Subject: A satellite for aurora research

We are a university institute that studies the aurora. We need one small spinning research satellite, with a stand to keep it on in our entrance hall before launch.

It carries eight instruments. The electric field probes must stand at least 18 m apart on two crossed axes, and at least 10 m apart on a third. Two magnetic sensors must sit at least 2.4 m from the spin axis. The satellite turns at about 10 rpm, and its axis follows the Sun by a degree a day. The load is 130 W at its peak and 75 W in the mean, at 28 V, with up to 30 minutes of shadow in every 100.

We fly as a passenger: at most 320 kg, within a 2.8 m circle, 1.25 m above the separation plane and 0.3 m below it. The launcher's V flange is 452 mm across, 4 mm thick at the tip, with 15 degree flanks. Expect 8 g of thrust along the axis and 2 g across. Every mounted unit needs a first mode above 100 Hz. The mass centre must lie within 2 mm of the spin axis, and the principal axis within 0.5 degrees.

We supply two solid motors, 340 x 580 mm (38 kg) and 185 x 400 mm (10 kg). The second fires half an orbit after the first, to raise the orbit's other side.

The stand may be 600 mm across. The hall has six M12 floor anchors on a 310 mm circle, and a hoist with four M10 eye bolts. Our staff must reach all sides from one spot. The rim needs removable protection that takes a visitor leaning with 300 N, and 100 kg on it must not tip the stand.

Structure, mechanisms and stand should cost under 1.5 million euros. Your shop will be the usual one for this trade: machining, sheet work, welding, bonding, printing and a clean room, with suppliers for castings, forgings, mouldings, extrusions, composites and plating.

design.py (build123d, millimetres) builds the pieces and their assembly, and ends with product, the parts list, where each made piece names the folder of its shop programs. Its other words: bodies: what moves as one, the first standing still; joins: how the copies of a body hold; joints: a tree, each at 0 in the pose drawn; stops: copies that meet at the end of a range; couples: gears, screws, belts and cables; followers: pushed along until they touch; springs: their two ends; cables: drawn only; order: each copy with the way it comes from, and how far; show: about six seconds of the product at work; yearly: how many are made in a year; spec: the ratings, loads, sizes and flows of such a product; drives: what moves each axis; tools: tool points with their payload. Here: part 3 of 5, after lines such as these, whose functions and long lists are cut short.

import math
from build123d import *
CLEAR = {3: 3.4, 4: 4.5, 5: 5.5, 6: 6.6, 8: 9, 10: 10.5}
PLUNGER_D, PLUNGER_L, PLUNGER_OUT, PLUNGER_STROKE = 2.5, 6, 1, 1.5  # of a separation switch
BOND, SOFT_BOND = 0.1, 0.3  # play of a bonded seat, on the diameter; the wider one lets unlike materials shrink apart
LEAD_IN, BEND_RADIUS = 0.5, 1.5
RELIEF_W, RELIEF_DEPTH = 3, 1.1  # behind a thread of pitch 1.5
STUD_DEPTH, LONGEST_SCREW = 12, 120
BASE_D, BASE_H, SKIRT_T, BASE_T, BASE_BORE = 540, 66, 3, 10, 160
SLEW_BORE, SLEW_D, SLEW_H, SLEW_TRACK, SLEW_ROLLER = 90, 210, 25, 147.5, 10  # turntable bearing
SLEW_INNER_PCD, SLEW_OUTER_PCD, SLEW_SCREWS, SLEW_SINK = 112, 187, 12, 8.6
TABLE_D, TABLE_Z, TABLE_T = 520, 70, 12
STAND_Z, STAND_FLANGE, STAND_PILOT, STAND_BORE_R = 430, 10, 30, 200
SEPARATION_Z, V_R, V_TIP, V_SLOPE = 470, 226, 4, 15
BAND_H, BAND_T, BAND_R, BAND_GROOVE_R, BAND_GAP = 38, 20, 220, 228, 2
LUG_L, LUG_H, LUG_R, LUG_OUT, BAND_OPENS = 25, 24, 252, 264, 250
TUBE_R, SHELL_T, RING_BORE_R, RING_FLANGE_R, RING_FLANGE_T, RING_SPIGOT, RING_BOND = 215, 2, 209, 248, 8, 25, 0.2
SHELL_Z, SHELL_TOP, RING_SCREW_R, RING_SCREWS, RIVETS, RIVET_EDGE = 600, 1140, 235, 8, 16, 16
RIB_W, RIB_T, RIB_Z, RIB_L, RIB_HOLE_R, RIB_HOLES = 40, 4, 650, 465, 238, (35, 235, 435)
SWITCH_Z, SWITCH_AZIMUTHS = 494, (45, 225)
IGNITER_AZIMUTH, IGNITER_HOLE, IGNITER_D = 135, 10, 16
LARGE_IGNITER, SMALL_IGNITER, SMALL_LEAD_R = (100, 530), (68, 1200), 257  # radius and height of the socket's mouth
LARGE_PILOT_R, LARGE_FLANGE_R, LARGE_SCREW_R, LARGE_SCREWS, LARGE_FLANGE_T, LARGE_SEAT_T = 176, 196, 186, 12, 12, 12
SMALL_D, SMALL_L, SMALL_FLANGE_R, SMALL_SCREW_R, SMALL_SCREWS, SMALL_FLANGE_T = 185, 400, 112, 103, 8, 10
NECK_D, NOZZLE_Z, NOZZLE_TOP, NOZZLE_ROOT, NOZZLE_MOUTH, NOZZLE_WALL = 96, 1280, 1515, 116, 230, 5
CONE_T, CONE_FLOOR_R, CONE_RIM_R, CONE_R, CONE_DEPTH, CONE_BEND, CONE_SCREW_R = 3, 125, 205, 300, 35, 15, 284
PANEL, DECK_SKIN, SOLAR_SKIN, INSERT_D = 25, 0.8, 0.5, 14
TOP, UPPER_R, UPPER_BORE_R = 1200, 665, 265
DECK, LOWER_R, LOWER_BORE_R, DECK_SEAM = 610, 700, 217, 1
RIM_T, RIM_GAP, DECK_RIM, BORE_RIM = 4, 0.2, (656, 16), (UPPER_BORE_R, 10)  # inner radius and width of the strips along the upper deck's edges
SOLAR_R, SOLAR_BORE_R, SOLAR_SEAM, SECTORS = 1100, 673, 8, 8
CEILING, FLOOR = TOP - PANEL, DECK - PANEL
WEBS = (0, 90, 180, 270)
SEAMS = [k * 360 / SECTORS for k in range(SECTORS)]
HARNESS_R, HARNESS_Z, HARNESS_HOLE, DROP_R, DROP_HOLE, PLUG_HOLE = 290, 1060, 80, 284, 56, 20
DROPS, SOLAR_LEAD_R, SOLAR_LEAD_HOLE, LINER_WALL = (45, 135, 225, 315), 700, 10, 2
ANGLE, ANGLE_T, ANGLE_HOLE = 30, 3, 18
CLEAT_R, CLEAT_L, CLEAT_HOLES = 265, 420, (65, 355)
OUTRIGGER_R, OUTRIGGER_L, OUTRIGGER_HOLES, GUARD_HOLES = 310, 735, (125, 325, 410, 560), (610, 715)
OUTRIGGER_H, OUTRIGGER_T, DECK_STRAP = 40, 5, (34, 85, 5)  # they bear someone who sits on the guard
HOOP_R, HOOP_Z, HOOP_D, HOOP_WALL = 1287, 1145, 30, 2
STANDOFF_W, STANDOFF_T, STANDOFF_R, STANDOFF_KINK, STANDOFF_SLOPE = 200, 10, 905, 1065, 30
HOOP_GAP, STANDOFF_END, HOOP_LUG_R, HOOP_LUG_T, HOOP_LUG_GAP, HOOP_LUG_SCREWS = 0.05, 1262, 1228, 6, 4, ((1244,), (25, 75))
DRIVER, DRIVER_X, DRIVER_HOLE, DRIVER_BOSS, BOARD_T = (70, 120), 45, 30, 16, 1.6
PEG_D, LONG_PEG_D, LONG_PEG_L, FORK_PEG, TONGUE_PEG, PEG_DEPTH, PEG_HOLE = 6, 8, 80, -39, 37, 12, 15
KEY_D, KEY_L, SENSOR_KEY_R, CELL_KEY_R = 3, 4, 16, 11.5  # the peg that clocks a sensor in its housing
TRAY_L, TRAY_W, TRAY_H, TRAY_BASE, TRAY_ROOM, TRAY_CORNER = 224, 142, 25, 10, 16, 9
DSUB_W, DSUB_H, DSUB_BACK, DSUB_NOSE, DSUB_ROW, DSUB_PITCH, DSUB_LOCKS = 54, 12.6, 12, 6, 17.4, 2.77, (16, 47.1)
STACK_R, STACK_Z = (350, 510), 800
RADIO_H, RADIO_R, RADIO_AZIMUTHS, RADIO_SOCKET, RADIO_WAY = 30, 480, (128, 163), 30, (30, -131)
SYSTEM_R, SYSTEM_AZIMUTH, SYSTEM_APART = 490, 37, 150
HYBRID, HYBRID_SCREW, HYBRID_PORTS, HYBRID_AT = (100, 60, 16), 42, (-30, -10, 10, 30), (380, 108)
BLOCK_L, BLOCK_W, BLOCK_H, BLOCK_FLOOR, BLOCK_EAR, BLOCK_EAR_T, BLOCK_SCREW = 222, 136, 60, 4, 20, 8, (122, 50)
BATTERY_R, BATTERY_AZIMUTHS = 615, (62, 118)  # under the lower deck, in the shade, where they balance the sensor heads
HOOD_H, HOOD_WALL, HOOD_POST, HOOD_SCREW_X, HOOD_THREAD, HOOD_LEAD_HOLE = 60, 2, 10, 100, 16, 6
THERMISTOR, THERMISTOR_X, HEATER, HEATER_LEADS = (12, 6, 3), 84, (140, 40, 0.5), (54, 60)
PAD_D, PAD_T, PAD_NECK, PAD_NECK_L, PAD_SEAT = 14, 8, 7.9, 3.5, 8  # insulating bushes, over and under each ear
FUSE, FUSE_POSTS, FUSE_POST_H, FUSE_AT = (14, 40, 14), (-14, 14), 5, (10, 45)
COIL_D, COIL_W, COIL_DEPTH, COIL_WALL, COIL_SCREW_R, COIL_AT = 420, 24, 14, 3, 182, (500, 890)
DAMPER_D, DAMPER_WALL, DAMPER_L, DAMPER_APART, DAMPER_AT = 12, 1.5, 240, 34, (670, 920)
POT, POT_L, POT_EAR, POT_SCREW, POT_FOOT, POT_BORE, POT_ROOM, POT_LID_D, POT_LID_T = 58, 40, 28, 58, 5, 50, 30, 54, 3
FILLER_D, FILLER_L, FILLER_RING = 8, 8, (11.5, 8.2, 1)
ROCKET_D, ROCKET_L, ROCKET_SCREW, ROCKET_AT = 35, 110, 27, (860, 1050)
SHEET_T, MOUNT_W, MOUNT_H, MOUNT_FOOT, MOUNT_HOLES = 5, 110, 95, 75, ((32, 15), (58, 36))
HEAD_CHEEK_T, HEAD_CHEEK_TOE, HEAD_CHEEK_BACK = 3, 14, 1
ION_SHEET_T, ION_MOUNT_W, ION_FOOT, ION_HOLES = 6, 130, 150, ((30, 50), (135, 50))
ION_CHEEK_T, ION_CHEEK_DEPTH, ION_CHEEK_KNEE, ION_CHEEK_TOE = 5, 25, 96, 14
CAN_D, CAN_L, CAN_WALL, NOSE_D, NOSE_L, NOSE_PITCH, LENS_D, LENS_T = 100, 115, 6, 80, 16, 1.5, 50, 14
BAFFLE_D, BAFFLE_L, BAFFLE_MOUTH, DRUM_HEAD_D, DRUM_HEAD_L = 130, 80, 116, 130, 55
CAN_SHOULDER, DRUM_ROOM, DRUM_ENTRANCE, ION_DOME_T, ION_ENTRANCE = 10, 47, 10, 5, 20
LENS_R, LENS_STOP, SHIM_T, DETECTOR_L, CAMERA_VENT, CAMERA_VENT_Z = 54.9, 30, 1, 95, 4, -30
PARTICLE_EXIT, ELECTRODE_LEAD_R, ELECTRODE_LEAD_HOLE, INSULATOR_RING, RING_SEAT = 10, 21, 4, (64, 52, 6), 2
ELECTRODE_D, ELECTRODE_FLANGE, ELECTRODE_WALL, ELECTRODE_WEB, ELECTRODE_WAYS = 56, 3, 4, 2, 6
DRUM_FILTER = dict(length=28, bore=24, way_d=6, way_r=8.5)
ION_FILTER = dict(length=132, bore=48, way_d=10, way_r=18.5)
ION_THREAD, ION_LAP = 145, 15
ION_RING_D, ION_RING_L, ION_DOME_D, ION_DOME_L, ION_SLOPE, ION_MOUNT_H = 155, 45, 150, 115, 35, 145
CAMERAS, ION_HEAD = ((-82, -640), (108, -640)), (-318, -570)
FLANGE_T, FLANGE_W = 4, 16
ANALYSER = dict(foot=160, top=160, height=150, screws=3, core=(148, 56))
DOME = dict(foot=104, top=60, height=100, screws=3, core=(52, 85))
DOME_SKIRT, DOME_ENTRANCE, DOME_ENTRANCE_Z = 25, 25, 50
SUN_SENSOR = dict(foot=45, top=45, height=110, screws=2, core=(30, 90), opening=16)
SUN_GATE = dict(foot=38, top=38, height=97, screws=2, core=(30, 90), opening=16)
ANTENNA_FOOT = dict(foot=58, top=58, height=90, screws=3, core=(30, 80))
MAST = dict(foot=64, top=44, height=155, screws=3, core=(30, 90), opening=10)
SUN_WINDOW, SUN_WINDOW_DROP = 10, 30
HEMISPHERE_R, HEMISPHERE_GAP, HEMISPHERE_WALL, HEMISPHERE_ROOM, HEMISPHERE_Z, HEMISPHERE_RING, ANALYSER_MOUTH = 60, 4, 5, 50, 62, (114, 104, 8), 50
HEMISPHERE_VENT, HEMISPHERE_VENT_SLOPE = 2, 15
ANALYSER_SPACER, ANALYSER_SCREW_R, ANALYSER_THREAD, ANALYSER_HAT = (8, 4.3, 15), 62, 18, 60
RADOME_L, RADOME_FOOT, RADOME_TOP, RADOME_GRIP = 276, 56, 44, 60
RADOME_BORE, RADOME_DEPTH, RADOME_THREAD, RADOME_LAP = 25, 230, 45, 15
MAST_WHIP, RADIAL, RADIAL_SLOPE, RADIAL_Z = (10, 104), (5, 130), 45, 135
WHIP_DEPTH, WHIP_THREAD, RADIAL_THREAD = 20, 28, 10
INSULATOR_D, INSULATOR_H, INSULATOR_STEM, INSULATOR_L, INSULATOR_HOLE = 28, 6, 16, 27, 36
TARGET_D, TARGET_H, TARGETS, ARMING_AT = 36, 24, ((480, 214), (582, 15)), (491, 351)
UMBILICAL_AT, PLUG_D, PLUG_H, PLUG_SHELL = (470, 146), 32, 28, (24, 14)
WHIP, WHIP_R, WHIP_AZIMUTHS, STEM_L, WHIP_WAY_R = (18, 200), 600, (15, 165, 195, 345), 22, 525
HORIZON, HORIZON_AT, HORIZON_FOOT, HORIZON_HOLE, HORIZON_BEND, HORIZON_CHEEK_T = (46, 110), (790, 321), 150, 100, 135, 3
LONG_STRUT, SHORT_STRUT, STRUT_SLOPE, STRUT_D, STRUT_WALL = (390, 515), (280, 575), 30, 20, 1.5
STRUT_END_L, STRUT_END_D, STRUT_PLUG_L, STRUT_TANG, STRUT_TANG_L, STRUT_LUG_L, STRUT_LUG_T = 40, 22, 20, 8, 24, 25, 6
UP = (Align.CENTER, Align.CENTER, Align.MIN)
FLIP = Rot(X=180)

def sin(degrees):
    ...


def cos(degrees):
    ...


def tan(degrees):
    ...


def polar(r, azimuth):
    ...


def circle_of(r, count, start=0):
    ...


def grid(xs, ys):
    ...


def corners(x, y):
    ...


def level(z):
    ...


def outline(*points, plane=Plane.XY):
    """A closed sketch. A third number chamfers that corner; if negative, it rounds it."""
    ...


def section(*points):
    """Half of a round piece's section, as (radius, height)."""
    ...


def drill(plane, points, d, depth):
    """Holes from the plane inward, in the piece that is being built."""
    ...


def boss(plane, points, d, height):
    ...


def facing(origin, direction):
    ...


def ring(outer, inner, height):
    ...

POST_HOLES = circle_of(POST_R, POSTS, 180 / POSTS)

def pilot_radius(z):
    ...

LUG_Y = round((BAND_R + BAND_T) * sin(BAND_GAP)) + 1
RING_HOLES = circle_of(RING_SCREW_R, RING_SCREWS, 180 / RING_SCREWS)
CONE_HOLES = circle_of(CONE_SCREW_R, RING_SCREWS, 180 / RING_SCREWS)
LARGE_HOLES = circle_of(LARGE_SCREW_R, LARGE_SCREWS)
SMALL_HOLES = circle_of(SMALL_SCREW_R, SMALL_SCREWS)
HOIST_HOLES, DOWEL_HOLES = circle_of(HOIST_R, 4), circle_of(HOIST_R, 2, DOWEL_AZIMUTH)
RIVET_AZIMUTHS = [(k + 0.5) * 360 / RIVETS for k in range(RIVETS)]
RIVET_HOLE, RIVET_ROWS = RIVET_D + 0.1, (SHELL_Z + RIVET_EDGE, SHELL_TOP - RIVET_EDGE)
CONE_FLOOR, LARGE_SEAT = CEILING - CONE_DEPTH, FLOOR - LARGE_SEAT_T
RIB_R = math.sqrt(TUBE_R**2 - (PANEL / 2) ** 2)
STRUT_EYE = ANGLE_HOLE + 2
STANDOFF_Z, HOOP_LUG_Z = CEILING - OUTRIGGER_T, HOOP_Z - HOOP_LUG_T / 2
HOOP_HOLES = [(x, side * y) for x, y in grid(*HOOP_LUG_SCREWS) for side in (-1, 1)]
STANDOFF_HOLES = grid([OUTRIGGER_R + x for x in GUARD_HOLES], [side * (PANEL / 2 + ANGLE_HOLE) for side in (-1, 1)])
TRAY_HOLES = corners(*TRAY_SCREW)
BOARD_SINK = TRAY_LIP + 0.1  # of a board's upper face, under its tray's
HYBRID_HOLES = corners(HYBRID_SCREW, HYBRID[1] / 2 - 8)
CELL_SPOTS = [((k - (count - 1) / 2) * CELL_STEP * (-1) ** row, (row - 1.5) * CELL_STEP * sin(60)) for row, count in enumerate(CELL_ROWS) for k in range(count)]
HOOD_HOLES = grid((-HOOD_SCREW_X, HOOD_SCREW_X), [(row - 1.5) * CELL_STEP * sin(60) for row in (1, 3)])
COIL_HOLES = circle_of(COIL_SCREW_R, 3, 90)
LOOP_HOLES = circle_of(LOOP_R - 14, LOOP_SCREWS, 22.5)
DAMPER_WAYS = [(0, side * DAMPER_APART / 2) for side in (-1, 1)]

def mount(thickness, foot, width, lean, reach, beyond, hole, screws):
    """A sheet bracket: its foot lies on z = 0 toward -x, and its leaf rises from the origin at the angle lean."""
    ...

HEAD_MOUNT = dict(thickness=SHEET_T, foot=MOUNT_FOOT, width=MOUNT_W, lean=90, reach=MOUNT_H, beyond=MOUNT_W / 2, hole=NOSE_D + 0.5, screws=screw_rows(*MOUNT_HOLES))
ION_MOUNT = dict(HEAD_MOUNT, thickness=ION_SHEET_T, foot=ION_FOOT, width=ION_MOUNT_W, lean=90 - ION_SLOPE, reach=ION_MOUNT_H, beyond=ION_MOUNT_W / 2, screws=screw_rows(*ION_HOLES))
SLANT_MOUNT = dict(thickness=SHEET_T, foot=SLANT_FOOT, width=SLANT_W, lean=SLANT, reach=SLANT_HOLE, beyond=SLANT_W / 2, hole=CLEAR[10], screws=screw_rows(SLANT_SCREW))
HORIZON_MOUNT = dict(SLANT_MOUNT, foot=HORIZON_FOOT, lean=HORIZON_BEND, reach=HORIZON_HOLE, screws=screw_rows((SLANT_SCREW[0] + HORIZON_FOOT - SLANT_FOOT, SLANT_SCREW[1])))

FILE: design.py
def make_head_cheek():
    """Two of them brace the head bracket's leaf from its foot, which puts the head's first mode above 100 Hz. Each stands back from the head's seat."""
    with BuildPart() as cheek:
        extrude(outline((-MOUNT_FOOT, 0), (-HEAD_CHEEK_BACK, 0, -SHEET_T * (BEND_RADIUS + 1)), (-HEAD_CHEEK_BACK, MOUNT_H), (-HEAD_CHEEK_TOE, MOUNT_H, -5),
                        (-MOUNT_FOOT, HEAD_CHEEK_TOE, -5)), amount=HEAD_CHEEK_T, dir=(0, 0, 1))
    return cheek.part


def make_ion_bracket():
    return mount(**ION_MOUNT)


def on_leaf(bracket, along, inward=0):
    """A point beside a bracket's leaf, in its side view."""
    lean = bracket["lean"]
    return along * cos(lean) - inward * sin(lean), along * sin(lean) + inward * cos(lean)


def make_ion_cheek():
    """Two of them box the ion bracket in, which puts the head's first mode above 100 Hz. Each passes the ion ring on the barrel's side of the leaf."""
    depth, flush = ION_CHEEK_DEPTH, ION_SHEET_T - 1
    with BuildPart() as cheek:
        extrude(outline((-ION_FOOT, 0), (depth / sin(ION_MOUNT["lean"]), 0, -10), (*on_leaf(ION_MOUNT, ION_MOUNT_H, -depth), -10), on_leaf(ION_MOUNT, ION_MOUNT_H, flush),
                        on_leaf(ION_MOUNT, ION_CHEEK_KNEE, flush), (-ION_FOOT, ION_CHEEK_TOE, -5)), amount=ION_CHEEK_T, dir=(0, 0, 1))
    return cheek.part


def make_horizon_cheek():
    """Two of them close the sides of the horizon bracket."""
    x, y = on_leaf(HORIZON_MOUNT, HORIZON_HOLE)
    with BuildPart() as cheek:
        extrude(outline((-HORIZON_FOOT, 0), (0, 0, -SHEET_T * (BEND_RADIUS + 1)), (x, y, -5), (-HORIZON_FOOT, y, -10)), amount=HORIZON_CHEEK_T, dir=(0, 0, 1))
    return cheek.part


def make_slant_bracket():
    return mount(**SLANT_MOUNT)


def make_horizon_bracket():
    return mount(**HORIZON_MOUNT)


CAN_BORE = CAN_D - 2 * CAN_WALL


def sensor_barrel(seat_d, seat_depth, opening):
    """Its M80 x 1.5 nose passes through the bracket, and has a seat round its opening; the detector goes in from behind."""
    seat, floor = seat_d / 2, NOSE_L - seat_depth
    with BuildPart() as barrel:
        revolve(section((CAN_BORE / 2, -CAN_L, LEAD_IN), (CAN_D / 2, -CAN_L, 1), (CAN_D / 2, 0, LEAD_IN), (NOSE_D / 2, 0), (NOSE_D / 2, NOSE_L, 1), (seat, NOSE_L, LEAD_IN),
                        (seat, floor), (opening / 2, floor), (opening / 2, -CAN_SHOULDER), (CAN_BORE / 2, -CAN_SHOULDER)))
    return barrel.part


def make_camera_barrel():
    """The air between lens and imager leaves by a vent, which faces the deck and lies behind the imager's window, so that it lets no light on it."""
    with BuildPart() as barrel:
        add(sensor_barrel(LENS_D + SOFT_BOND, LENS_T, LENS_STOP))
        drill(facing((-CAN_D / 2, 0, CAMERA_VENT_Z), (-1, 0, 0)), [(0, 0)], CAMERA_VENT, CAN_WALL + 1)
    return barrel.part


def make_particle_barrel():
    """Its nose is the exit plate of the energy filter, and passes the electrode's lead."""
    with BuildPart() as barrel:
        add(sensor_barrel(INSULATOR_RING[0] + BOND, RING_SEAT, PARTICLE_EXIT))
        drill(level(NOSE_L), [(ELECTRODE_LEAD_R, 0)], ELECTRODE_LEAD_HOLE, NOSE_L + CAN_SHOULDER)
    return barrel.part


ELECTRODE_Z = NOSE_L - RING_SEAT + INSULATOR_RING[2]


def electrode_holes(tube):
    return circle_of(tube["way_r"], ELECTRODE_WAYS, 180 / ELECTRODE_WAYS)


def electrode(tube):
    """The live tube of a Bessel box. Its web stops light and all that flies straight; only particles of the energy that it is set to bend round it."""
    length, bore, plug = tube["length"], tube["bore"] / 2, (INSULATOR_RING[1] - BOND) / 2
    r, middle = bore + ELECTRODE_WALL, (length - ELECTRODE_WEB) / 2
    flange = [(ELECTRODE_D / 2, ELECTRODE_FLANGE, LEAD_IN), (r, ELECTRODE_FLANGE)] if r < ELECTRODE_D / 2 else []
    with BuildPart() as live:
        revolve(section((bore, -RING_SEAT), (plug, -RING_SEAT, LEAD_IN), (plug, 0), (ELECTRODE_D / 2, 0), *flange, (r, length, LEAD_IN), (bore, length, LEAD_IN),
                        (bore, middle + ELECTRODE_WEB), (0, middle + ELECTRODE_WEB), (0, middle), (bore, middle)))
        drill(level(middle + ELECTRODE_WEB), electrode_holes(tube), tube["way_d"], ELECTRODE_WEB)
    return live.part


def make_drum_electrode():
    """Narrow enough for its length to bend electrons back to the exit: it passes them at 0.96 V for each eV."""
    return electrode(DRUM_FILTER)


def make_ion_electrode():
    return electrode(ION_FILTER)


def make_focus_shim():
    """Peeled on the optical bench, until the imager lies at the lens's back focus of 91 mm for 160 nm."""
    return ring(CAN_D - 2, CAN_BORE + 0.2, SHIM_T)


def make_detector():
    """A detector or a gun with its high-voltage supply, closing the barrel's rear."""
    r = CAN_BORE / 2 - BOND / 2
    with BuildPart() as detector:
        revolve(section((0, -12), (7, -12), (7, -3), (CAN_D / 2 - 1, -3), (CAN_D / 2 - 1, 0), (r, 0), (r, 80, 1), (22, 80), (22, DETECTOR_L), (0, DETECTOR_L)))
    return detector.part


def make_lens():
    rim = (LENS_D / 2, LENS_T - LENS_R + math.sqrt(LENS_R**2 - (LENS_D / 2) ** 2))
    with BuildPart() as lens:
        with BuildSketch(Plane.XZ):
            with BuildLine():
                Polyline((0, LENS_T), (0, 0), (LENS_D / 2, 0), rim)
                TangentArc((0, LENS_T), rim, tangent=(1, 0))
            make_face()
        revolve()
    return lens.part


THREAD_L = NOSE_L - SHEET_T


def make_camera_baffle():
    """A stepped sunshade that screws on the barrel's nose."""
    r, mouth = BAFFLE_D / 2, BAFFLE_MOUTH / 2
    steps = [(mouth, BAFFLE_L, 1), (mouth, 58), (mouth - 5, 58), (mouth - 5, 36), (mouth - 10, 36), (mouth - 10, THREAD_L)]
    with BuildPart() as baffle:
        revolve(section((NOSE_D / 2, 0, 1), (r - 12, 0), (r, 20), (r, BAFFLE_L, 1), *steps, (NOSE_D / 2, THREAD_L)))
    return baffle.part


def make_drum_head():
    """The earthed case round an electron filter, or round the gun's muzzle, with an entrance in its face."""
    r = DRUM_HEAD_D / 2
    with BuildPart() as head:
        revolve(section((NOSE_D / 2, 0, 1), (r, 0, 1), (r, DRUM_HEAD_L, 3), (r - 12, DRUM_HEAD_L), (r - 12, DRUM_HEAD_L - 3), (DRUM_ENTRANCE / 2, DRUM_HEAD_L - 3),
                        (DRUM_ENTRANCE / 2, DRUM_ROOM), (NOSE_D / 2, DRUM_ROOM)))
    return head.part


def make_ion_ring():
    """The dome screws on its M145 x 1.5 neck, metal on metal."""
    r, neck, top, bore = ION_RING_D / 2, ION_THREAD / 2, ION_RING_L, ION_THREAD / 2 - 7
    relief = (neck - RELIEF_DEPTH, top), (neck - RELIEF_DEPTH, top + RELIEF_W), (neck, top + RELIEF_W)
    with BuildPart() as collar:
        revolve(section((NOSE_D / 2, 0, 1), (r, 0, 1), (r, top, 1), *relief, (neck, top + ION_LAP, 1), (bore, top + ION_LAP), (bore, THREAD_L), (NOSE_D / 2, THREAD_L)))
    return collar.part


def make_ion_dome():
    """The earthed case round the ion filter, with its entrance on the axis."""
    r, neck, bore, run_out = ION_DOME_D / 2, ION_THREAD / 2, ION_DOME_D / 2 - 4, ION_LAP + 2 * RELIEF_W
    with BuildPart() as dome:
        revolve(section((neck, 0, LEAD_IN), (r, 0), (r, 40), (r - 2, 40), (r - 2, 46), (r, 46), (r, ION_DOME_L, -45), (ION_ENTRANCE / 2, ION_DOME_L),
                        (ION_ENTRANCE / 2, ION_DOME_L - ION_DOME_T), (bore, ION_DOME_L - ION_DOME_T, -41), (bore, run_out), (neck, run_out)))
    return dome.part


def flange_holes(head):
    return circle_of(head["foot"] / 2 + FLANGE_W / 2, head["screws"], 180 if head["screws"] == 3 else 90)


def flanged_head(head, *above):
    """A round housing on a screwed flange, bored from below for its cartridge; above is its outline from the flange up."""
    r, bore, depth = head["foot"] / 2, head["core"][0] / 2 + BOND / 2, head["core"][1]
    with BuildPart() as housing:
        revolve(section((bore, 0, LEAD_IN), (r + FLANGE_W, 0), (r + FLANGE_W, FLANGE_T, LEAD_IN), (r, FLANGE_T), *above, (0, depth), (bore, depth)))
        drill(level(FLANGE_T), flange_holes(head), CLEAR[5], FLANGE_T)
        if "opening" in head:
            drill(level(head["height"]), [(0, 0)], head["opening"], head["height"])
    return housing.part


def slit(r, z, width, depth):
    return (r, z), (r - depth, z), (r - depth, z + width), (r, z + width)


ANALYSER_HOLES = circle_of(ANALYSER_SCREW_R, 3)
ANALYSER_TOP = HEMISPHERE_Z + HEMISPHERE_R
CAP_Z = ANALYSER_TOP + ANALYSER_SPACER[2]
VENT_WAY = Vector(cos(HEMISPHERE_VENT_SLOPE), 0, sin(HEMISPHERE_VENT_SLOPE))
VENT_MOUTH = facing(HEMISPHERE_R * VENT_WAY, VENT_WAY)


def make_electron_analyser():
    """Top-hat analyser: electrons enter under the cap, and those of one energy follow the gap between the hemispheres down to the plates.

    The housing is the outer hemisphere. Only the sector that looks out of the bay is read, and the spin carries it all round.
    """
    r = ANALYSER["top"] / 2
    with BuildPart() as analyser:
        add(flanged_head(ANALYSER, (r, ANALYSER_TOP, LEAD_IN), (0, ANALYSER_TOP)))
        drill(level(HEMISPHERE_Z), [(0, 0)], 2 * (HEMISPHERE_R + HEMISPHERE_GAP), HEMISPHERE_Z)
        with Locations((0, 0, HEMISPHERE_Z)):
            Sphere(HEMISPHERE_R + HEMISPHERE_GAP, arc_size1=0, align=UP, mode=Mode.SUBTRACT)
        drill(level(ANALYSER_TOP), [(0, 0)], ANALYSER_MOUTH, HEMISPHERE_R)
        drill(level(ANALYSER_TOP), ANALYSER_HOLES, 4, ANALYSER_THREAD)
    return analyser.part


def make_analyser_cap():
    """Its hat comes down to two gaps' widths over the inner hemisphere."""
    r, top, hat = ANALYSER["top"] / 2, ANALYSER["height"] - CAP_Z, 2 * HEMISPHERE_GAP - ANALYSER_SPACER[2]
    with BuildPart() as cap:
        revolve(section((0, hat), (ANALYSER_HAT / 2, hat, LEAD_IN), (ANALYSER_HAT / 2, 0), (r, 0), (r, top, -10), (0, top)))
        drill(level(top), ANALYSER_HOLES, CLEAR[4], top)
    return cap.part


def make_inner_hemisphere():
    """The live electrode, recessed for its insulating ring. Its vent opens into a sector of the gap that isn't read."""
    with BuildPart() as shell:
        Sphere(HEMISPHERE_R, arc_size1=0, align=UP)
        with BuildSketch(Plane.XZ):
            Circle(HEMISPHERE_R - HEMISPHERE_WALL)
            Rectangle(HEMISPHERE_R, HEMISPHERE_ROOM, align=Align.MIN, mode=Mode.INTERSECT)
        revolve(mode=Mode.SUBTRACT)
        drill(level(RING_SEAT), [(0, 0)], HEMISPHERE_RING[0] + BOND, RING_SEAT)
        drill(VENT_MOUTH, [(0, 0)], HEMISPHERE_VENT, HEMISPHERE_WALL + 1)
    return shell.part


DOME_LEAN = math.degrees(math.atan2((DOME["foot"] - DOME["top"]) / 2, DOME["height"] - DOME_SKIRT))
DOME_MOUTH = facing((DOME["foot"] / 2 - (DOME_ENTRANCE_Z - DOME_SKIRT) * tan(DOME_LEAN), 0, DOME_ENTRANCE_Z), (cos(DOME_LEAN), 0, sin(DOME_LEAN)))


def make_plasma_dome():
    """Its entrance looks outward between the decks, so that the spin turns it into the stream of ions once in each turn."""
    top = DOME["height"]
    with BuildPart() as dome:
        add(flanged_head(DOME, (DOME["foot"] / 2, DOME_SKIRT), (DOME["top"] / 2, top, -12), (0, top)))
        drill(DOME_MOUTH, [(0, 0)], DOME_ENTRANCE, DOME["top"] / 2)
        drill(level(top), [(-CELL_KEY_R, 0)], KEY_D + 0.03, top - DOME["core"][1])
    return dome.part


def sun_head(head):
    """The cell sees the Sun through the top, and through a window in the band when the axis is far off."""
    r, top = head["top"] / 2, head["height"]
    with BuildPart() as housing:
        add(flanged_head(head, *slit(r, top - SUN_WINDOW_DROP - SUN_WINDOW, 2 * SUN_WINDOW, 2), (r, top, 2), (0, top)))
        drill(facing((r, 0, top - SUN_WINDOW_DROP), (1, 0, 0)), [(0, 0)], SUN_WINDOW, r)
        drill(level(top), [(-CELL_KEY_R, 0)], KEY_D + 0.03, top - head["core"][1])
    return housing.part


def make_sun_sensor():
    return sun_head(SUN_SENSOR)


def make_sun_gate():
    return sun_head(SUN_GATE)


def make_antenna_foot():
    """The radome screws on its M45 x 1.5 neck."""
    r, top, neck = ANTENNA_FOOT["top"] / 2, ANTENNA_FOOT["height"], RADOME_THREAD / 2
    relief = (neck - RELIEF_DEPTH, top), (neck - RELIEF_DEPTH, top + RELIEF_W), (neck, top + RELIEF_W)
    with BuildPart() as foot:
        add(flanged_head(ANTENNA_FOOT, (r, top, 1), *relief, (neck, top + RADOME_LAP, 1), (0, top + RADOME_LAP)))
        drill(level(top + RADOME_LAP), [(0, 0)], RADOME_BORE, top + RADOME_LAP)
    return foot.part


def make_radome():
    neck, floor = RADOME_THREAD / 2, RADOME_LAP + 2 * RELIEF_W
    with BuildPart() as radome:
        revolve(section((neck, 0, LEAD_IN), (RADOME_FOOT / 2, 0), (RADOME_FOOT / 2, RADOME_GRIP), (RADOME_TOP / 2, RADOME_L, -6), (0, RADOME_L), (0, RADOME_DEPTH),
                        (RADOME_BORE / 2, RADOME_DEPTH), (RADOME_BORE / 2, floor), (neck, floor)))
    return radome.part


def make_cartridge(head, *aerial):
    """The sensor or feed inside a flanged head; its socket reaches down through the deck. An aerial or a contact has a diameter and a length."""
    d, height = head["core"]
    with BuildPart() as cartridge:
        revolve(section((0, -PANEL - 8), (7, -PANEL - 8), (7, 0.5), (d / 2, 0.5), (d / 2, height, 1), (0, height)))
        if aerial:
            boss(level(height), [(0, 0)], *aerial)
    return cartridge.part


def make_keyed_cartridge(head):
    """Its peg turns its slit or grid to the housing's window."""
    with BuildPart() as cell:
        add(make_cartridge(head))
        boss(level(head["core"][1]), [(-CELL_KEY_R, 0)], KEY_D, KEY_L)
    return cell.part


MAST_COLLAR = MAST["top"] / 2 + 10

WHIP_SEAT = MAST["height"] + INSULATOR_H
FEED_CONTACT = 4, WHIP_SEAT - WHIP_DEPTH - MAST["core"][1]
RADIAL_SEATS = [Rot(Z=90 * k) * Pos(MAST_COLLAR - 5, 0, RADIAL_Z - 10) * Rot(Y=180 - RADIAL_SLOPE) for k in range(4)]


def make_mast():
    """UHF ground-plane antenna: four earthed radials screw into the underside of its collar, and the whip's insulator into its top."""
    r, top = MAST["top"] / 2, MAST["height"]
    with BuildPart() as mast:
        add(flanged_head(MAST, (MAST["foot"] / 2, 50), (r, 70), (r, RADIAL_Z - 15), (MAST_COLLAR, RADIAL_Z - 5), (MAST_COLLAR, RADIAL_Z + 5), (r - 8, top), (0, top)))
        drill(level(top), [(0, 0)], INSULATOR_STEM, INSULATOR_HOLE)
        for seat in RADIAL_SEATS:
            drill(Plane(seat), [(0, 0)], RADIAL[0], RADIAL_THREAD + 4)
    return mast.part


def make_whip_insulator():
    """M16 x 1.5 outside and M10 inside; z = 0 is the mast's top."""
    stem, bore = INSULATOR_STEM / 2, MAST_WHIP[0] / 2
    relief = (stem, -RELIEF_W), (stem - RELIEF_DEPTH, -RELIEF_W), (stem - RELIEF_DEPTH, 0)
    with BuildPart() as insulator:
        revolve(section((bore, -INSULATOR_L), (stem, -INSULATOR_L, 1), *relief, (INSULATOR_D / 2, 0), (INSULATOR_D / 2, INSULATOR_H, 1), (bore, INSULATOR_H)))
    return insulator.part


def rod(d, length, depth):
    with BuildPart() as part:
        revolve(section((0, -depth), (d / 2, -depth, d / 10), (d / 2, length, d / 10), (0, length)))
    return part.part


def make_mast_whip():
    return rod(*MAST_WHIP, WHIP_DEPTH)


def make_radial():
    return rod(*RADIAL, RADIAL_THREAD)


def stemmed(d, length):
    """A rod on an M10 stem."""
    with BuildPart() as part:
        revolve(section((0, -STEM_L), (5, -STEM_L, 1), (5, 0), (d / 2, 0, LEAD_IN), (d / 2, length, -d / 4), (0, length)))
    return part.part


def make_whip():
    return stemmed(*WHIP)


def make_horizon_sensor():
    return stemmed(*HORIZON)


def make_survey_target():
    """Screws into an insert by its M5 stem."""
    r = TARGET_D / 2
    with BuildPart() as target:
        revolve(section((0, -12), (2.5, -12, LEAD_IN), (2.5, -2), (1.9, -2), (1.9, 0), (r, 0), (r, 6, 1), (r - 7, 6), (r - 7, TARGET_H, -5), (0, TARGET_H)))
    return target.part


def make_flanged_socket():
    """A keyed receptacle, flanged like the Sun gate, whose leads leave through the deck."""
    flange, (shell, height) = SUN_GATE["foot"] / 2 + FLANGE_W, PLUG_SHELL
    with BuildPart() as socket:
        revolve(section((0, -PANEL - 8), (7, -PANEL - 8), (7, 0), (flange, 0), (flange, FLANGE_T), (shell / 2, FLANGE_T), (shell / 2, FLANGE_T + height, 1), (0, FLANGE_T + height)))
        drill(level(FLANGE_T), flange_holes(SUN_GATE), CLEAR[5], FLANGE_T)
    return socket.part


def make_bridging_plug():
    """Its ring screws on the receptacle's M24 x 1 shell."""
    with BuildPart() as plug:
        revolve(section((0, 0), (PLUG_D / 2, 0), (PLUG_D / 2, PLUG_H, 3), (0, PLUG_H)))
        drill(level(PLUG_SHELL[1] + 1), [(0, 0)], PLUG_SHELL[0], PLUG_SHELL[1] + 1)
    return plug.part


# ---------------------------------------------------------------- places

COPIES, PLACE, WAYS = {}, {}, []
JOINS = []


def place(piece, *places):
    """Notes where copies of a piece stand, and gives their names."""
    known = COPIES.setdefault(piece, [])
    names = [f"{piece}-{len(known) + k + 1}" for k in range(len(places))]
    known += names
    PLACE.update(zip(names, places))
    return names


def on(frame, points, z=0):
    return [frame * Pos(x, y, z) for x, y in points]


def fasten(screw, frame, points, grip):
    """Screws through a fitting into inserts; the frame lies on the panel's face."""
    place("Insert", *on(frame, points, -PANEL))
    return place(screw, *on(frame, points, grip))


def join(how, firsts, seconds):
    """Each of the firsts to the one second, or pair by pair."""
    JOINS.extend([a, b, how] for a, b in zip(firsts, seconds * len(firsts) if len(seconds) == 1 else seconds))


def put(names, way=(0, 0, 1), travel=40):
    """Steps of the order; the way that the copies come from is given in their own coordinates."""
    steps = {}
    for name in names:
        steps.setdefault(direction(PLACE[name], way), []).append(name)
    return [{"put": some, "from": list(towards), "travel": travel} for towards, some in steps.items()]


def reach_in(names, azimuth, rise):
    """A step between the decks: in from the rim at that azimuth, and then up."""
    return [{"put": names, "path": [[0, 0, -rise], [*polar(SOLAR_R, azimuth), 0]]}]


def sidle(names, travel, side, aside):
    """A step in two moves: in from the side, and then along the copy's own axis."""
    return [{"put": names, "path": [list(Vector(direction(PLACE[names[0]])) * travel), list(Vector(side) * aside)]}]


def each(names, way=(0, 0, 1), travel=40):
    return [step for name in names for step in put([name], way, travel)]


def bench(name, steps):
    return [{"group": name, "steps": steps}]


def group(name, steps, frame, way, travel):
    """What is built on the bench and then brought in as one."""
    return bench(name, steps) + [{"put": ["@" + name], "from": list(direction(frame, way)), "travel": travel}]


def point(frame, x=0, y=0, z=0):
    return tuple(round(v, 4) + 0.0 for v in (frame * Pos(x, y, z)).position)


def direction(frame, way=(0, 0, 1)):
    return tuple(round(b - a, 5) + 0.0 for a, b in zip(frame.position, (frame * Pos(*way)).position))


def standing(r, azimuth, z):
    return Rot(Z=azimuth) * Pos(r, 0, z)


def hanging(r, azimuth, z):
    return standing(r, azimuth, z) * FLIP


def on_web(azimuth, side, r, z):
    """On a web's face, with x outward; side 1 is the face that looks ahead in azimuth."""
    return Rot(Z=azimuth) * Pos(r, side * PANEL / 2, z) * Rot(X=-90 * side)


WORLD, DOWNWARD = Location(), (0, 0, -1)

# Pedestal
BASE = place("Base plate", WORLD)
SKIRT = place("Base skirt", WORLD)
SLEW = place("Slewing outer ring", Pos(Z=BASE_T)) + place("Slewing inner ring", Pos(Z=BASE_T))
SLEW_BOLTS = place("Screw M8x25", *on(WORLD, circle_of(SLEW_OUTER_PCD / 2, SLEW_SCREWS), BASE_T + SLEW_H - SLEW_SINK))
HUB = place("Table hub", Pos(Z=BASE_T + SLEW_H))
TABLE = place("Turntable", Pos(Z=TABLE_Z))
TABLE_BOLTS = place("Screw M8x65", *on(WORLD, circle_of(SLEW_INNER_PCD / 2, SLEW_SCREWS), TABLE_Z + TABLE_T))
STAND_POSTS = place("Post", *on(WORLD, POST_HOLES, TABLE_Z + TABLE_T))
POST_FEET = place("Screw M8x25", *[spot * FLIP for spot in on(WORLD, POST_HOLES, TABLE_Z)])
SEPARATION = Pos(Z=SEPARATION_Z)
STAND_RING = place("Stand ring", SEPARATION)
POST_HEADS = place("Screw M8x25", *on(WORLD, POST_HOLES, STAND_Z + STAND_FLANGE))
join("weld", SKIRT, BASE)  # MIG fillet inside
ORDER = [{"put": BASE}, *put(SKIRT, travel=20), *put(SLEW, travel=70), *put(SLEW_BOLTS, travel=60), *put(HUB, travel=40),
         *group("turntable", [{"put": TABLE}, *put(STAND_POSTS), *put(POST_FEET)], WORLD, (0, 0, 1), 40),
         *put(TABLE_BOLTS, travel=70), *put(STAND_RING), *put(POST_HEADS, travel=70)]

# Clamp band: each half has a plain lug at one end and a tapped one at the other
BAND, BAND_BOLTS, BAND_STEPS = [], [], []
for turn in (0, 180):
    frame = SEPARATION * Rot(Z=turn)
    half = place("Band half", frame * Rot(Z=BAND_GAP)) + place("Plain lug", frame) + place("Tapped lug", frame * Rot(Y=180))
    join("weld", half[1:], half[:1])  # TIG
    BAND.append(half)
    BAND_BOLTS += place("Band bolt", frame * Pos(LUG_R, LUG_Y + LUG_L, 0) * Rot(X=-90))
    BAND_STEPS += bench(f"band {turn}", [{"put": half[:1]}, *put(half[1:], (1, 0, 0))])
    BAND_STEPS.append({"put": [f"@band {turn}"], "path": [[*polar(BAND_OPENS, turn + 90), 0], [0, 0, -BAND_OPENS], [*polar(LOWER_R, turn + 90), 0]]})

# Central tube
LOWER_RING, SHELL, UPPER_RING = place("Lower ring", SEPARATION), place("Tube shell", Pos(Z=SHELL_Z)), place("Upper ring", Pos(Z=SHELL_TOP))
RIBS = place("Tube rib", *[on_web(azimuth, -1, RIB_R, RIB_Z) for azimuth in WEBS])
SWITCH_SEATS = [standing(pilot_radius(SWITCH_Z - SEPARATION_Z) + PLUNGER_OUT + 0.05, azimuth, SWITCH_Z) * Rot(Y=-90) for azimuth in SWITCH_AZIMUTHS]
SEPARATION_SWITCHES, PLUNGERS = place("Separation switch", *SWITCH_SEATS), place("Switch plunger", *[seat * Pos(Z=PLUNGER_OUT) for seat in SWITCH_SEATS])
SWITCH_NUTS = place("Nut M5x0.5", *[standing(TUBE_R, azimuth, SWITCH_Z) * Rot(Y=90) * Rot(Z=90) for azimuth in SWITCH_AZIMUTHS])
BUSHES = place("Cable bush", standing(TUBE_R, IGNITER_AZIMUTH, LARGE_IGNITER[1]) * Rot(Y=90), standing(SMALL_LEAD_R, IGNITER_AZIMUTH, CEILING))
RING_RIVETS = place("Rivet", *[standing(TUBE_R, azimuth, z) * Rot(Y=90) for azimuth, z in grid(RIVET_AZIMUTHS, RIVET_ROWS)])
DOWELS = place("Short peg", *on(WORLD, DOWEL_HOLES, CEILING - CONE_T - PEG_DEPTH))
join("weld", RIBS, SHELL)  # TIG, before the rings go on: these are bonded and riveted, so that their seats stay as turned
join("glue", LOWER_RING + UPPER_RING, SHELL)
join("glue", BUSHES[:1], LOWER_RING)
join("press", DOWELS, UPPER_RING)
TUBE_STEPS = [{"put": SHELL}, *put(RIBS, (1, 0, 0)), *put(LOWER_RING, DOWNWARD), *put(UPPER_RING), *put(RING_RIVETS), *put(DOWELS), *put(BUSHES[:1]),
              *put(SEPARATION_SWITCHES + PLUNGERS, DOWNWARD), *put(SWITCH_NUTS)]

# Sandwich panels: their frame, the part of its plane that they cover, and their pieces
PANELS = {
    "lower front": (Pos(Z=FLOOR), lambda x, y: y < 0, "Lower front", DECK_SKIN),
    "lower back": (Pos(Z=FLOOR), lambda x, y: y > 0, "Lower back", DECK_SKIN),
    "upper front": (Pos(Z=CEILING), lambda x, y: y < 0 and math.hypot(x, y) < UPPER_R, "Upper front", DECK_SKIN),
    "upper back": (Pos(Z=CEILING), lambda x, y: y > 0 and math.hypot(x, y) < UPPER_R, "Upper back", DECK_SKIN),
    **{f"web {azimuth}": (on_web(azimuth, 1, 0, 0) * FLIP, lambda x, y: x > 0, "Strut web" if azimuth % 180 else "Coil web", DECK_SKIN) for azimuth in WEBS},
    **{f"solar {k + 1}": (standing(0, seam + 180 / SECTORS, CEILING), lambda x, y: x > 0 and math.hypot(x, y) > UPPER_R and abs(y) < x * tan(180 / SECTORS), "Solar", SOLAR_SKIN)
       for k, seam in enumerate(SEAMS)},
}
CORES = {panel: place(f"{piece} core", frame * Pos(Z=skin)) for panel, (frame, _, piece, skin) in PANELS.items()}
SKINS = {panel: place(f"{piece} skin", frame, frame * Pos(Z=PANEL - skin)) for panel, (frame, _, piece, skin) in PANELS.items()}


def spot_in(panel, middle):
    """Where a point halfway through a panel lies in its outline, if it does."""
    frame, covers = PANELS[panel][:2]
    x, y, z = point(frame.inverse() * middle)
    return (x, y) if abs(z - PANEL / 2) < 0.01 and covers(x, y) else None


def inserts_of(panel, piece="Insert"):
    return {name: spot for name in COPIES[piece] if (spot := spot_in(panel, PLACE[name] * Pos(Z=PANEL / 2)))}


def ways_of(panel):
    return [(spot, d) for frame, d in WAYS if (spot := spot_in(panel, frame * Pos(Z=-PANEL / 2)))]


def cable_ways(liner, *frames):
    WAYS.extend((frame, LINERS[liner]) for frame in frames)
    place(liner, *[frame * Pos(Z=-PANEL) for frame in frames])


LINERS = {"Web liner": HARNESS_HOLE, "Deck liner": DROP_HOLE, "Lead sleeve": SOLAR_LEAD_HOLE}
INSERTS = "Insert", "Plain insert"
SOLAR_LEADS = [standing(SOLAR_LEAD_R, seam + 180 / SECTORS, TOP) for seam in SEAMS]
cable_ways("Web liner", *[on_web(azimuth, 1, HARNESS_R, HARNESS_Z) for azimuth in WEBS])
cable_ways("Deck liner", *[standing(DROP_R, azimuth, DECK) for azimuth in DROPS])
cable_ways("Lead sleeve", *SOLAR_LEADS)
DECK_BOLTS = fasten("Screw M5x20", Pos(Z=FLOOR) * FLIP, RING_HOLES, RING_FLANGE_T)
RIB_BOLTS = {azimuth: fasten("Screw M5x16", on_web(azimuth, -1, RIB_HOLE_R, RIB_Z), [(0, y) for y in RIB_HOLES], RIB_T) for azimuth in WEBS}


def angle_pair(piece, azimuth, start, length, holes, z, flip, wall=ANGLE_T):
    """Two angles, heel to heel on either side of a seam, and their screws."""
    frames = [standing(start + length / 2, azimuth, z) * Rot(Z=turn) * flip * Pos(Y=PANEL / 2) for turn in (0, 180)]
    screws = [name for frame, way in zip(frames, (1, -1)) for name in fasten("Screw M5x16", frame, [(way * (x - length / 2), ANGLE_HOLE) for x in holes], wall)]
    return place(piece, *frames), screws


CLEATS = {azimuth: angle_pair("Cleat", azimuth, CLEAT_R, CLEAT_L, CLEAT_HOLES, DECK, WORLD) for azimuth in WEBS}
OUTRIGGERS = {seam: angle_pair("Outrigger", seam, OUTRIGGER_R, OUTRIGGER_L, OUTRIGGER_HOLES, CEILING, FLIP, OUTRIGGER_T) for seam in SEAMS}
for azimuth in WEBS:
    for angles in (CLEATS[azimuth][0], OUTRIGGERS[azimuth][0]):
        for angle in angles:
            ahead = (Rot(Z=-azimuth) * PLACE[angle]).position.Y > 0
            join("glue", [angle], [SKINS[f"web {azimuth}"][0 if ahead else 1]])
CELLS = place("Solar cells", *[PANELS[f"solar {k + 1}"][0] * Pos(Z=PANEL) for k in range(SECTORS)])
join("glue", CELLS, [SKINS[f"solar {k + 1}"][1] for k in range(SECTORS)])
RIMS = {}
for panel, turn in (("upper back", 0), ("upper front", 180)):
    RIMS[panel] = [place(piece, standing(0, turn + RIM_GAP, TOP))[0] for piece in ("Deck rim", "Bore rim")]
    join("glue", RIMS[panel], SKINS[panel][1:])

# Motors: both go in last, from outside, and come out again without touching anything else, so that the hall's inert dummies make way for the live ones
LARGE = place("Large motor", Pos(Z=LARGE_SEAT))
LARGE_BOLTS = place("Screw M6x25", *[spot * FLIP for spot in on(WORLD, LARGE_HOLES, LARGE_SEAT - LARGE_FLANGE_T)])
CONE, SMALL, EXIT_CONE = place("Motor cone", Pos(Z=CONE_FLOOR)), place("Small motor", Pos(Z=CONE_FLOOR)), place("Exit cone", Pos(Z=NOZZLE_Z))
CONE_NUTS = place("Clinch nut", *[spot * FLIP for spot in on(WORLD, SMALL_HOLES, CONE_FLOOR - CONE_T)])
SMALL_BOLTS = place("Screw M6x20", *on(WORLD, SMALL_HOLES, CONE_FLOOR + SMALL_FLANGE_T))
join("press", CONE_NUTS, CONE)
join("glue", BUSHES[1:], CONE)
ORDNANCE_STEPS = put(LARGE, DOWNWARD, 450) + put(LARGE_BOLTS) + put(SMALL + EXIT_CONE, travel=320)
ORDNANCE_STEPS += [step for bolt, (x, y) in zip(SMALL_BOLTS, SMALL_HOLES) for step in sidle([bolt], 100, (x / SMALL_SCREW_R, y / SMALL_SCREW_R, 0), 100)]
CONE_BOLTS = place("Screw M5x16", *on(WORLD, RING_HOLES, CEILING))
CONE_DECK_BOLTS = fasten("Screw M5x16", Pos(Z=CEILING) * FLIP, CONE_HOLES, CONE_T)

# Guard: ground equipment, which goes on last and comes off the finished satellite. The hoop's halves lift off, and each standoff slides out along its seam.
STANDOFFS = place("Standoff", *[standing(0, seam, STANDOFF_Z) for seam in SEAMS])
GUARD_BOLTS = [name for seam in SEAMS for name in fasten("Screw M5x25", hanging(0, seam, CEILING), STANDOFF_HOLES, OUTRIGGER_T + STANDOFF_T)]
GUARD_STEPS = put(STANDOFFS, (1, 0, 0), 250) + put(GUARD_BOLTS)
for turn in (0, 180):
    half, ends = place("Hoop half", standing(0, turn + HOOP_GAP, HOOP_Z)), [turn + seam for seam in SEAMS if seam <= 180]
    lugs = place("Hoop lug", *[standing(0, seam, HOOP_LUG_Z) for seam in ends[:-1]], *[hanging(0, seam, HOOP_LUG_Z + HOOP_LUG_T) for seam in ends[1:]])
    join("weld", lugs, half)  # TIG, on both faces
    GUARD_STEPS += group(f"hoop {turn}", [{"put": half}, *put(lugs, (-1, 0, 0))], WORLD, (0, 0, 1), 400)
HOOP_SEATS = [spot for seam in SEAMS for spot in on(standing(0, seam, HOOP_LUG_Z), HOOP_HOLES)]
GUARD_STEPS += put(place("Screw M5x25", *[seat * Pos(Z=HOOP_LUG_T) for seat in HOOP_SEATS]))
GUARD_STEPS += put(place("Lock nut M5", *[seat * Pos(Z=-STANDOFF_T) * FLIP for seat in HOOP_SEATS]))


def box(name, frame, boards):
    """A stack of boards between trays, tied to a panel by four long screws or studs. Gives its steps."""
    heights = [TRAY_BASE + TRAY_H * k for k in range(len(boards))]
    trays = place("Tray base", frame) + place("Tray", *[frame * Pos(Z=z) for z in heights[:-1]]) + place("Tray cap", frame * Pos(Z=heights[-1]))
    steps, sockets = [{"put": trays[:1]}], []
    for k, (kind, z) in enumerate(zip(boards, heights)):
        board = place(f"{kind} board", frame * Pos(Z=z - BOARD_SINK - BOARD_T))
        socket = place("Board socket", frame * Pos(TRAY_L / 2, 0, z - BOARD_SINK))
        join("solder", socket, board)
        join("glue", board, [trays[k]])  # heat-conducting silicone
        steps += group(f"{name} {k + 1}", [{"put": board}, *put(socket)], frame, (0, 0, 1), 20) + put([trays[k + 1]], travel=20)
        sockets.append(frame * Pos(TRAY_L / 2 + DSUB_NOSE, 0, z - BOARD_SINK + DSUB_H / 2) * Rot(Y=90))
    grip = heights[-1] + TRAY_H
    SOCKETS[name] = sockets
    if grip + 10 <= LONGEST_SCREW:
        ties = put(fasten(f"Screw M5x{grip + 10}", frame, TRAY_HOLES, grip), travel=grip + 10)
    else:
        ties = put(fasten(f"Stud M5x{grip + 20}", frame, TRAY_HOLES, grip + 20 - STUD_DEPTH), travel=grip + 20) + put(place("Lock nut M5", *on(frame, TRAY_HOLES, grip)))
    return group(name, steps, frame, (0, 0, 1), 20) + ties


SOCKETS = {}
SMALL_BOX, LARGE_BOX = ("Processor", "Interface"), ("Processor", "Processor", "Interface", "Interface")
INSTRUMENTS = {  # web, its face, which of the two places on it, boards
    "electric field box": (0, -1, 0, ("Processor", "Processor", "Processor", "Interface", "Interface", "Interface")),
    "correlator box": (0, -1, 1, SMALL_BOX),
    "hot plasma box": (90, 1, 0, LARGE_BOX),
    "magnetic field box": (90, 1, 1, SMALL_BOX),
    "wave box": (180, -1, 0, LARGE_BOX),
    "electron beam box": (180, -1, 1, SMALL_BOX),
    "imager box": (270, 1, 0, LARGE_BOX),
    "cold plasma box": (270, 1, 1, SMALL_BOX),
}
WEB_STEPS = {azimuth: [] for azimuth in WEBS}
for name, (azimuth, side, slot, boards) in INSTRUMENTS.items():
    WEB_STEPS[azimuth] += box(name, on_web(azimuth, side, STACK_R[slot], STACK_Z) * Rot(Z=-90 * side), boards)
SYSTEM_BOARDS = ("Power", "Power", "Switch", "Switch", "Switch", "Processor", "Processor", "Interface")
DECK_STEPS = []
for name, side in (("system unit A", -1), ("system unit B", 1)):
    DECK_STEPS += box(name, standing(SYSTEM_R, SYSTEM_AZIMUTH, DECK) * Pos(Y=side * SYSTEM_APART / 2) * Rot(Z=180), SYSTEM_BOARDS)

# Radios: a receiver on a transmitter, twice
TOP_STEPS, RADIOS = [], [standing(RADIO_R, azimuth, TOP) * Rot(Z=-90) for azimuth in RADIO_AZIMUTHS]
for frame in RADIOS:
    TOP_STEPS += put(place("Transmitter", frame)) + put(place("Receiver", frame * Pos(Z=RADIO_H)))
    TOP_STEPS += put(fasten("Screw M5x70", frame, TRAY_HOLES, 2 * RADIO_H), travel=75)
    cable_ways("Deck liner", frame * Pos(*RADIO_WAY))
HYBRID_FRAME = hanging(*HYBRID_AT, CEILING) * Rot(Z=90)
TOP_STEPS += put(place("Phasing hybrid", HYBRID_FRAME)) + put(fasten("Screw M5x25", HYBRID_FRAME, HYBRID_HOLES, HYBRID[2]))

# Batteries: each stands on insulating bushes, inside a blanket. At 15 C, under a deck at -50 C, it loses 8 W, and its heater gives 11 W on the lowest bus.
BATTERIES = [hanging(BATTERY_R, azimuth, FLOOR - PAD_T) * Rot(Z=90) for azimuth in BATTERY_AZIMUTHS]
for k, frame in enumerate(BATTERIES):
    block, cells = place("Battery block", frame), place("Cell", *on(frame, CELL_SPOTS, BLOCK_FLOOR))
    side = frame * Pos(0, BLOCK_W / 2, BLOCK_H / 2) * Rot(X=-90)
    thermal = place("Heater", side) + place("Thermistor", side * Pos(X=THERMISTOR_X))
    fuse = place("Battery fuse", frame * Pos(-BLOCK_L / 2, *FUSE_AT))
    ears = on(frame, corners(*BLOCK_SCREW))
    bushes = place("Insulating bush", *[ear * side for ear in ears for side in (FLIP, Pos(Z=BLOCK_EAR_T))])
    hood, mat, blanket = place("Battery hood", frame * Pos(Z=BLOCK_H)), place("Battery mat", frame), place("Battery blanket", frame)
    join("glue", cells + thermal + fuse + bushes + mat, block)  # the cells are potted in silicone, and a battery is changed as a whole
    join("glue", blanket, hood)  # tape
    steps = [{"put": block}, *put(cells, travel=BLOCK_H), *put(thermal), *put(fuse, (-1, 0, 0)), *put(bushes, travel=10), *put(mat, DOWNWARD), *put(hood, travel=HOOD_H),
             *put(place("Screw M4x70", *on(frame, HOOD_HOLES, BLOCK_H + HOOD_H)), travel=75)]
    DECK_STEPS += group(f"battery {k + 1}", steps, frame, (0, 0, 1), 100)
    DECK_STEPS += put(fasten("Screw M5x35", frame * Pos(Z=-PAD_T), corners(*BLOCK_SCREW), BLOCK_EAR_T + 2 * PAD_T), travel=110) + put(blanket, travel=130)


def coil(name, piece, frame, holes):
    former, winding = place(f"{piece} frame", frame), place(f"{piece} winding", frame * Pos(Z=COIL_WALL + 0.2))
    join("linked", winding, former)
    return group(name, [{"put": former}, {"put": winding, "in_place": "wound"}], frame, (0, 0, 1), 30) + put(fasten("Screw M5x16", frame, holes, COIL_WALL))


# Coils, spin rockets, dampers and struts
SPIN_COILS, ROCKETS = [on_web(azimuth, 1, *COIL_AT) for azimuth in (0, 180)], [on_web(azimuth, 1, *ROCKET_AT) for azimuth in (0, 180)]
for azimuth, frame, rocket in zip((0, 180), SPIN_COILS, ROCKETS):
    WEB_STEPS[azimuth] += coil(f"spin coil {azimuth}", "Spin coil", frame, COIL_HOLES)
    ORDNANCE_STEPS += put(place("Spin rocket", rocket)) + put(fasten("Screw M5x16", rocket, [(-ROCKET_SCREW, 0), (ROCKET_SCREW, 0)], FLANGE_T))
PRECESSION_STEPS = coil("precession coil", "Precession coil", Pos(Z=FLOOR) * FLIP, LOOP_HOLES)
STRUT_STEPS, DAMPER_STEPS = [], []
for azimuth in (90, 270):
    frame = on_web(azimuth, -1, *DAMPER_AT) * Rot(Z=90)
    ends = [frame * Rot(Z=turn) * Pos(X=DAMPER_L / 2) for turn in (180, 0)]
    bottom = frame * Pos(-DAMPER_L / 2, 0, POT / 2) * Rot(Y=90)
    pots, tubes = place("Damper pot", *ends), place("Damper tube", *on(bottom, DAMPER_WAYS))
    lids = place("Pot lid", *[end * Pos(-POT_LID_T, 0, POT / 2) * Rot(Y=90) for end in ends])
    for pot, lid in zip(pots, lids):
        join("weld", [pot] + tubes, [lid])  # TIG
    ports = [end * Pos(POT_L, 0, POT / 2) * Rot(Y=90) for end in ends]  # the lower one drains and the upper one fills
    drain, filler = [put(place("Filler ring", port)) + put(place("Filler plug", port * Pos(Z=FILLER_RING[2]))) for port in ports]
    steps = [{"put": lids[:1]}, *put(tubes), *put(lids[1:]), *put(pots, (1, 0, 0)), *drain, {"put": place("Damper oil", bottom), "in_place": "poured"}, *filler]
    DAMPER_STEPS += group(f"damper {azimuth}", steps, frame, (0, 0, 1), 40)
    DAMPER_STEPS += put([name for end in ends for name in fasten("Screw M5x16", end, [(POT_SCREW, 0)], POT_FOOT)], travel=60)
    for piece, (length, r) in (("Long strut", LONG_STRUT), ("Short strut", SHORT_STRUT)):
        span = length + 2 * STRUT_END_L
        run, rise = polar(span, STRUT_SLOPE)
        low = Rot(Z=azimuth - 270) * Pos(-PANEL / 2 - STRUT_EYE - run, -r, DECK + STRUT_EYE)
        along, high = low * Rot(Y=90 - STRUT_SLOPE), low * Pos(run, 0, rise)
        seats = [low * Pos(0, STRUT_TANG / 2, -STRUT_EYE), high * Rot(Y=-90) * Pos(0, STRUT_TANG / 2, -STRUT_EYE)]
        tube = place(piece, along * Pos(Z=STRUT_END_L))
        eyes = place("Strut end", along, along * Pos(Z=span) * Rot(Y=180))
        join("glue", eyes, tube)
        STRUT_STEPS += put(place("Strut lug", *seats))
        STRUT_STEPS += put([name for seat in seats for name in fasten("Screw M5x16", seat, [(0, ANGLE_HOLE)], STRUT_LUG_T)])
        STRUT_STEPS += group(f"{piece.lower()} {azimuth}", [{"put": tube}, *put(eyes, DOWNWARD)], low, (0, -1, 0), 40)
        STRUT_STEPS += put(place("Screw M5x14", *[eye * Pos(Y=-STRUT_TANG / 2) * Rot(X=90) for eye in (low, high)]))


def leaf_of(frame, bracket):
    """The bracket's hole, on the face outside the bend, with z pointing away from it."""
    return frame * Rot(Y=-bracket["lean"]) * Pos(X=bracket["reach"]) * FLIP


CHEEKS = {"Head bracket": ("Head cheek", HEAD_CHEEK_T), "Ion bracket": ("Ion cheek", ION_CHEEK_T), "Horizon bracket": ("Horizon cheek", HORIZON_CHEEK_T)}


def bracket_of(piece, frame, bracket):
    """The first steps of a group: a bracket, and its cheeks if it has any."""
    sheet = place(piece, frame)
    if piece not in CHEEKS:
        return [{"put": sheet}]
    cheek, thickness = CHEEKS[piece]
    cheeks = place(cheek, *[frame * Pos(Y=y) * Rot(X=90) for y in (-bracket["width"] / 2, bracket["width"] / 2 + thickness)])
    join("weld", cheeks, sheet)  # TIG
    return [{"put": sheet}, *put(cheeks[:1]), *put(cheeks[1:], DOWNWARD)]


def bracketed_head(name, frame, piece, bracket, barrel, unit, fronts, tube=None, inward=False):
    """A barrel through a bracket, clamped by the head that screws on its nose. An imager has a lens and a shim; a detector has the live tube of its filter."""
    leaf, thickness = leaf_of(frame, bracket), bracket["thickness"]
    nose = leaf * FLIP if inward else leaf * Pos(Z=-thickness)
    rear = nose * Pos(Z=-CAN_L - (SHIM_T if unit == "Imager" else 0))
    can, detector = place(barrel, nose), place(unit, rear)
    lens, shim = (place("Lens", nose * Pos(Z=NOSE_L - LENS_T)), place("Focus shim", rear)) if unit == "Imager" else ([], [])
    join("glue", lens + detector, can)  # the lens lies in silicone; the unit is bonded with silver-filled epoxy, which earths the barrel and all that screws on it
    steps = group(f"{name} bracket", bracket_of(piece, frame, bracket), frame, (0, 0, 1), 40)
    steps += put(fasten("Screw M5x16", frame, bracket["screws"], thickness))
    steps += group(name, [{"put": can}, *put(lens), *put(shim, DOWNWARD), *put(detector, DOWNWARD, 110)], nose, DOWNWARD, 20)
    if tube:
        insulator, live = place("Electrode ring", nose * Pos(Z=NOSE_L - RING_SEAT)), place(tube[0], nose * Pos(Z=ELECTRODE_Z))
        join("glue", can + live, insulator)
        steps += each(insulator + live, travel=10)
        tag = (tube[1]["length"] - ELECTRODE_WEB) / 2 if tube[1]["bore"] > 2 * ELECTRODE_LEAD_R else -RING_SEAT  # on the web, or under the flange
        LIVE_LEADS.append([point(nose, ELECTRODE_LEAD_R, 0, z) for z in (DETECTOR_L - CAN_L, ELECTRODE_Z + tag)])
    heads = [place(front, nose * Pos(Z=thickness + z))[0] for front, z in fronts]
    SOCKETS[name] = [rear * Pos(Z=-12) * FLIP]
    return steps + each(heads, travel=20 + (tube[1]["length"] if tube else 0))


def through_deck(name, frame, head):
    """The screws of a flange, and the hole for the socket under it."""
    WAYS.append((frame, PLUG_HOLE))
    SOCKETS[name] = [frame * Pos(Z=-PANEL - 8) * FLIP]
    return put(fasten("Screw M5x16", frame, flange_holes(head), FLANGE_T), travel=30)


def flanged(name, frame, piece, head, cartridge):
    housing, inside = place(piece, frame), place(cartridge, frame)
    join("glue", inside, housing)  # silver-filled epoxy, which earths the housing
    return group(name, [{"put": housing}, *put(inside, DOWNWARD, 330)], frame, (0, 0, 1), 50) + through_deck(name, frame, head)


def analyser(frame):
    plates, housing = place("Analyser plates", frame), place("Electron analyser", frame)
    insulator, live = place("Hemisphere ring", frame * Pos(Z=ANALYSER["core"][1])), place("Inner hemisphere", frame * Pos(Z=HEMISPHERE_Z))
    join("glue", housing + insulator, plates)
    join("glue", live, insulator)
    LIVE_LEADS.append([point(frame, z=z) for z in (ANALYSER["core"][1] + RING_SEAT, HEMISPHERE_Z + HEMISPHERE_ROOM)])
    steps = [{"put": plates}, *each(insulator + live), *put(housing, travel=130), *put(place("Cap spacer", *on(frame, ANALYSER_HOLES, ANALYSER_TOP))),
             *put(place("Analyser cap", frame * Pos(Z=CAP_Z))), *put(place("Screw M4x40", *on(frame, ANALYSER_HOLES, ANALYSER["height"])), travel=45)]
    return group("analyser", steps, frame, (0, 0, 1), 50) + through_deck("analyser", frame, ANALYSER)


def plugged(name, frame, socket, plug):
    return put(place(socket, frame)) + through_deck(name, frame, SUN_GATE) + put(place(plug, frame * Pos(Z=FLANGE_T)), travel=20)


def antenna(name, frame):
    steps = flanged(name, frame, "Antenna foot", ANTENNA_FOOT, "Antenna helix")
    return steps + put(place("Radome", frame * Pos(Z=ANTENNA_FOOT["height"])), travel=RADOME_DEPTH)


def slanted(name, frame, piece, holder, bracket):
    """A rod that leans outward under the deck, held in its bracket by a nut."""
    leaf = leaf_of(frame, bracket)
    back = leaf if bracket["lean"] < 90 else leaf * Pos(Z=-SHEET_T) * FLIP
    SOCKETS[name] = [back * Pos(Z=STEM_L - SHEET_T)]
    steps, nut = [*bracket_of(holder, frame, bracket), *put(place(piece, back * Pos(Z=-SHEET_T) * FLIP))], place("Nut M10", back)
    steps += sidle(nut, STEM_L, direction(frame, (-1, 0, 0)), bracket["foot"]) if holder in CHEEKS else put(nut, travel=STEM_L)
    return group(name, steps, frame, (0, 0, 1), 40) + put(fasten("Screw M5x16", frame, bracket["screws"], SHEET_T))


# Sensor heads and antennas
HEAD_STEPS, LIVE_LEADS = [], []
for k, (x, y) in enumerate(CAMERAS):
    HEAD_STEPS += bracketed_head(f"camera {k + 1}", Pos(x, y, FLOOR) * Rot(Z=-90) * FLIP, "Head bracket", HEAD_MOUNT, "Camera barrel", "Imager", [("Camera baffle", 0)])
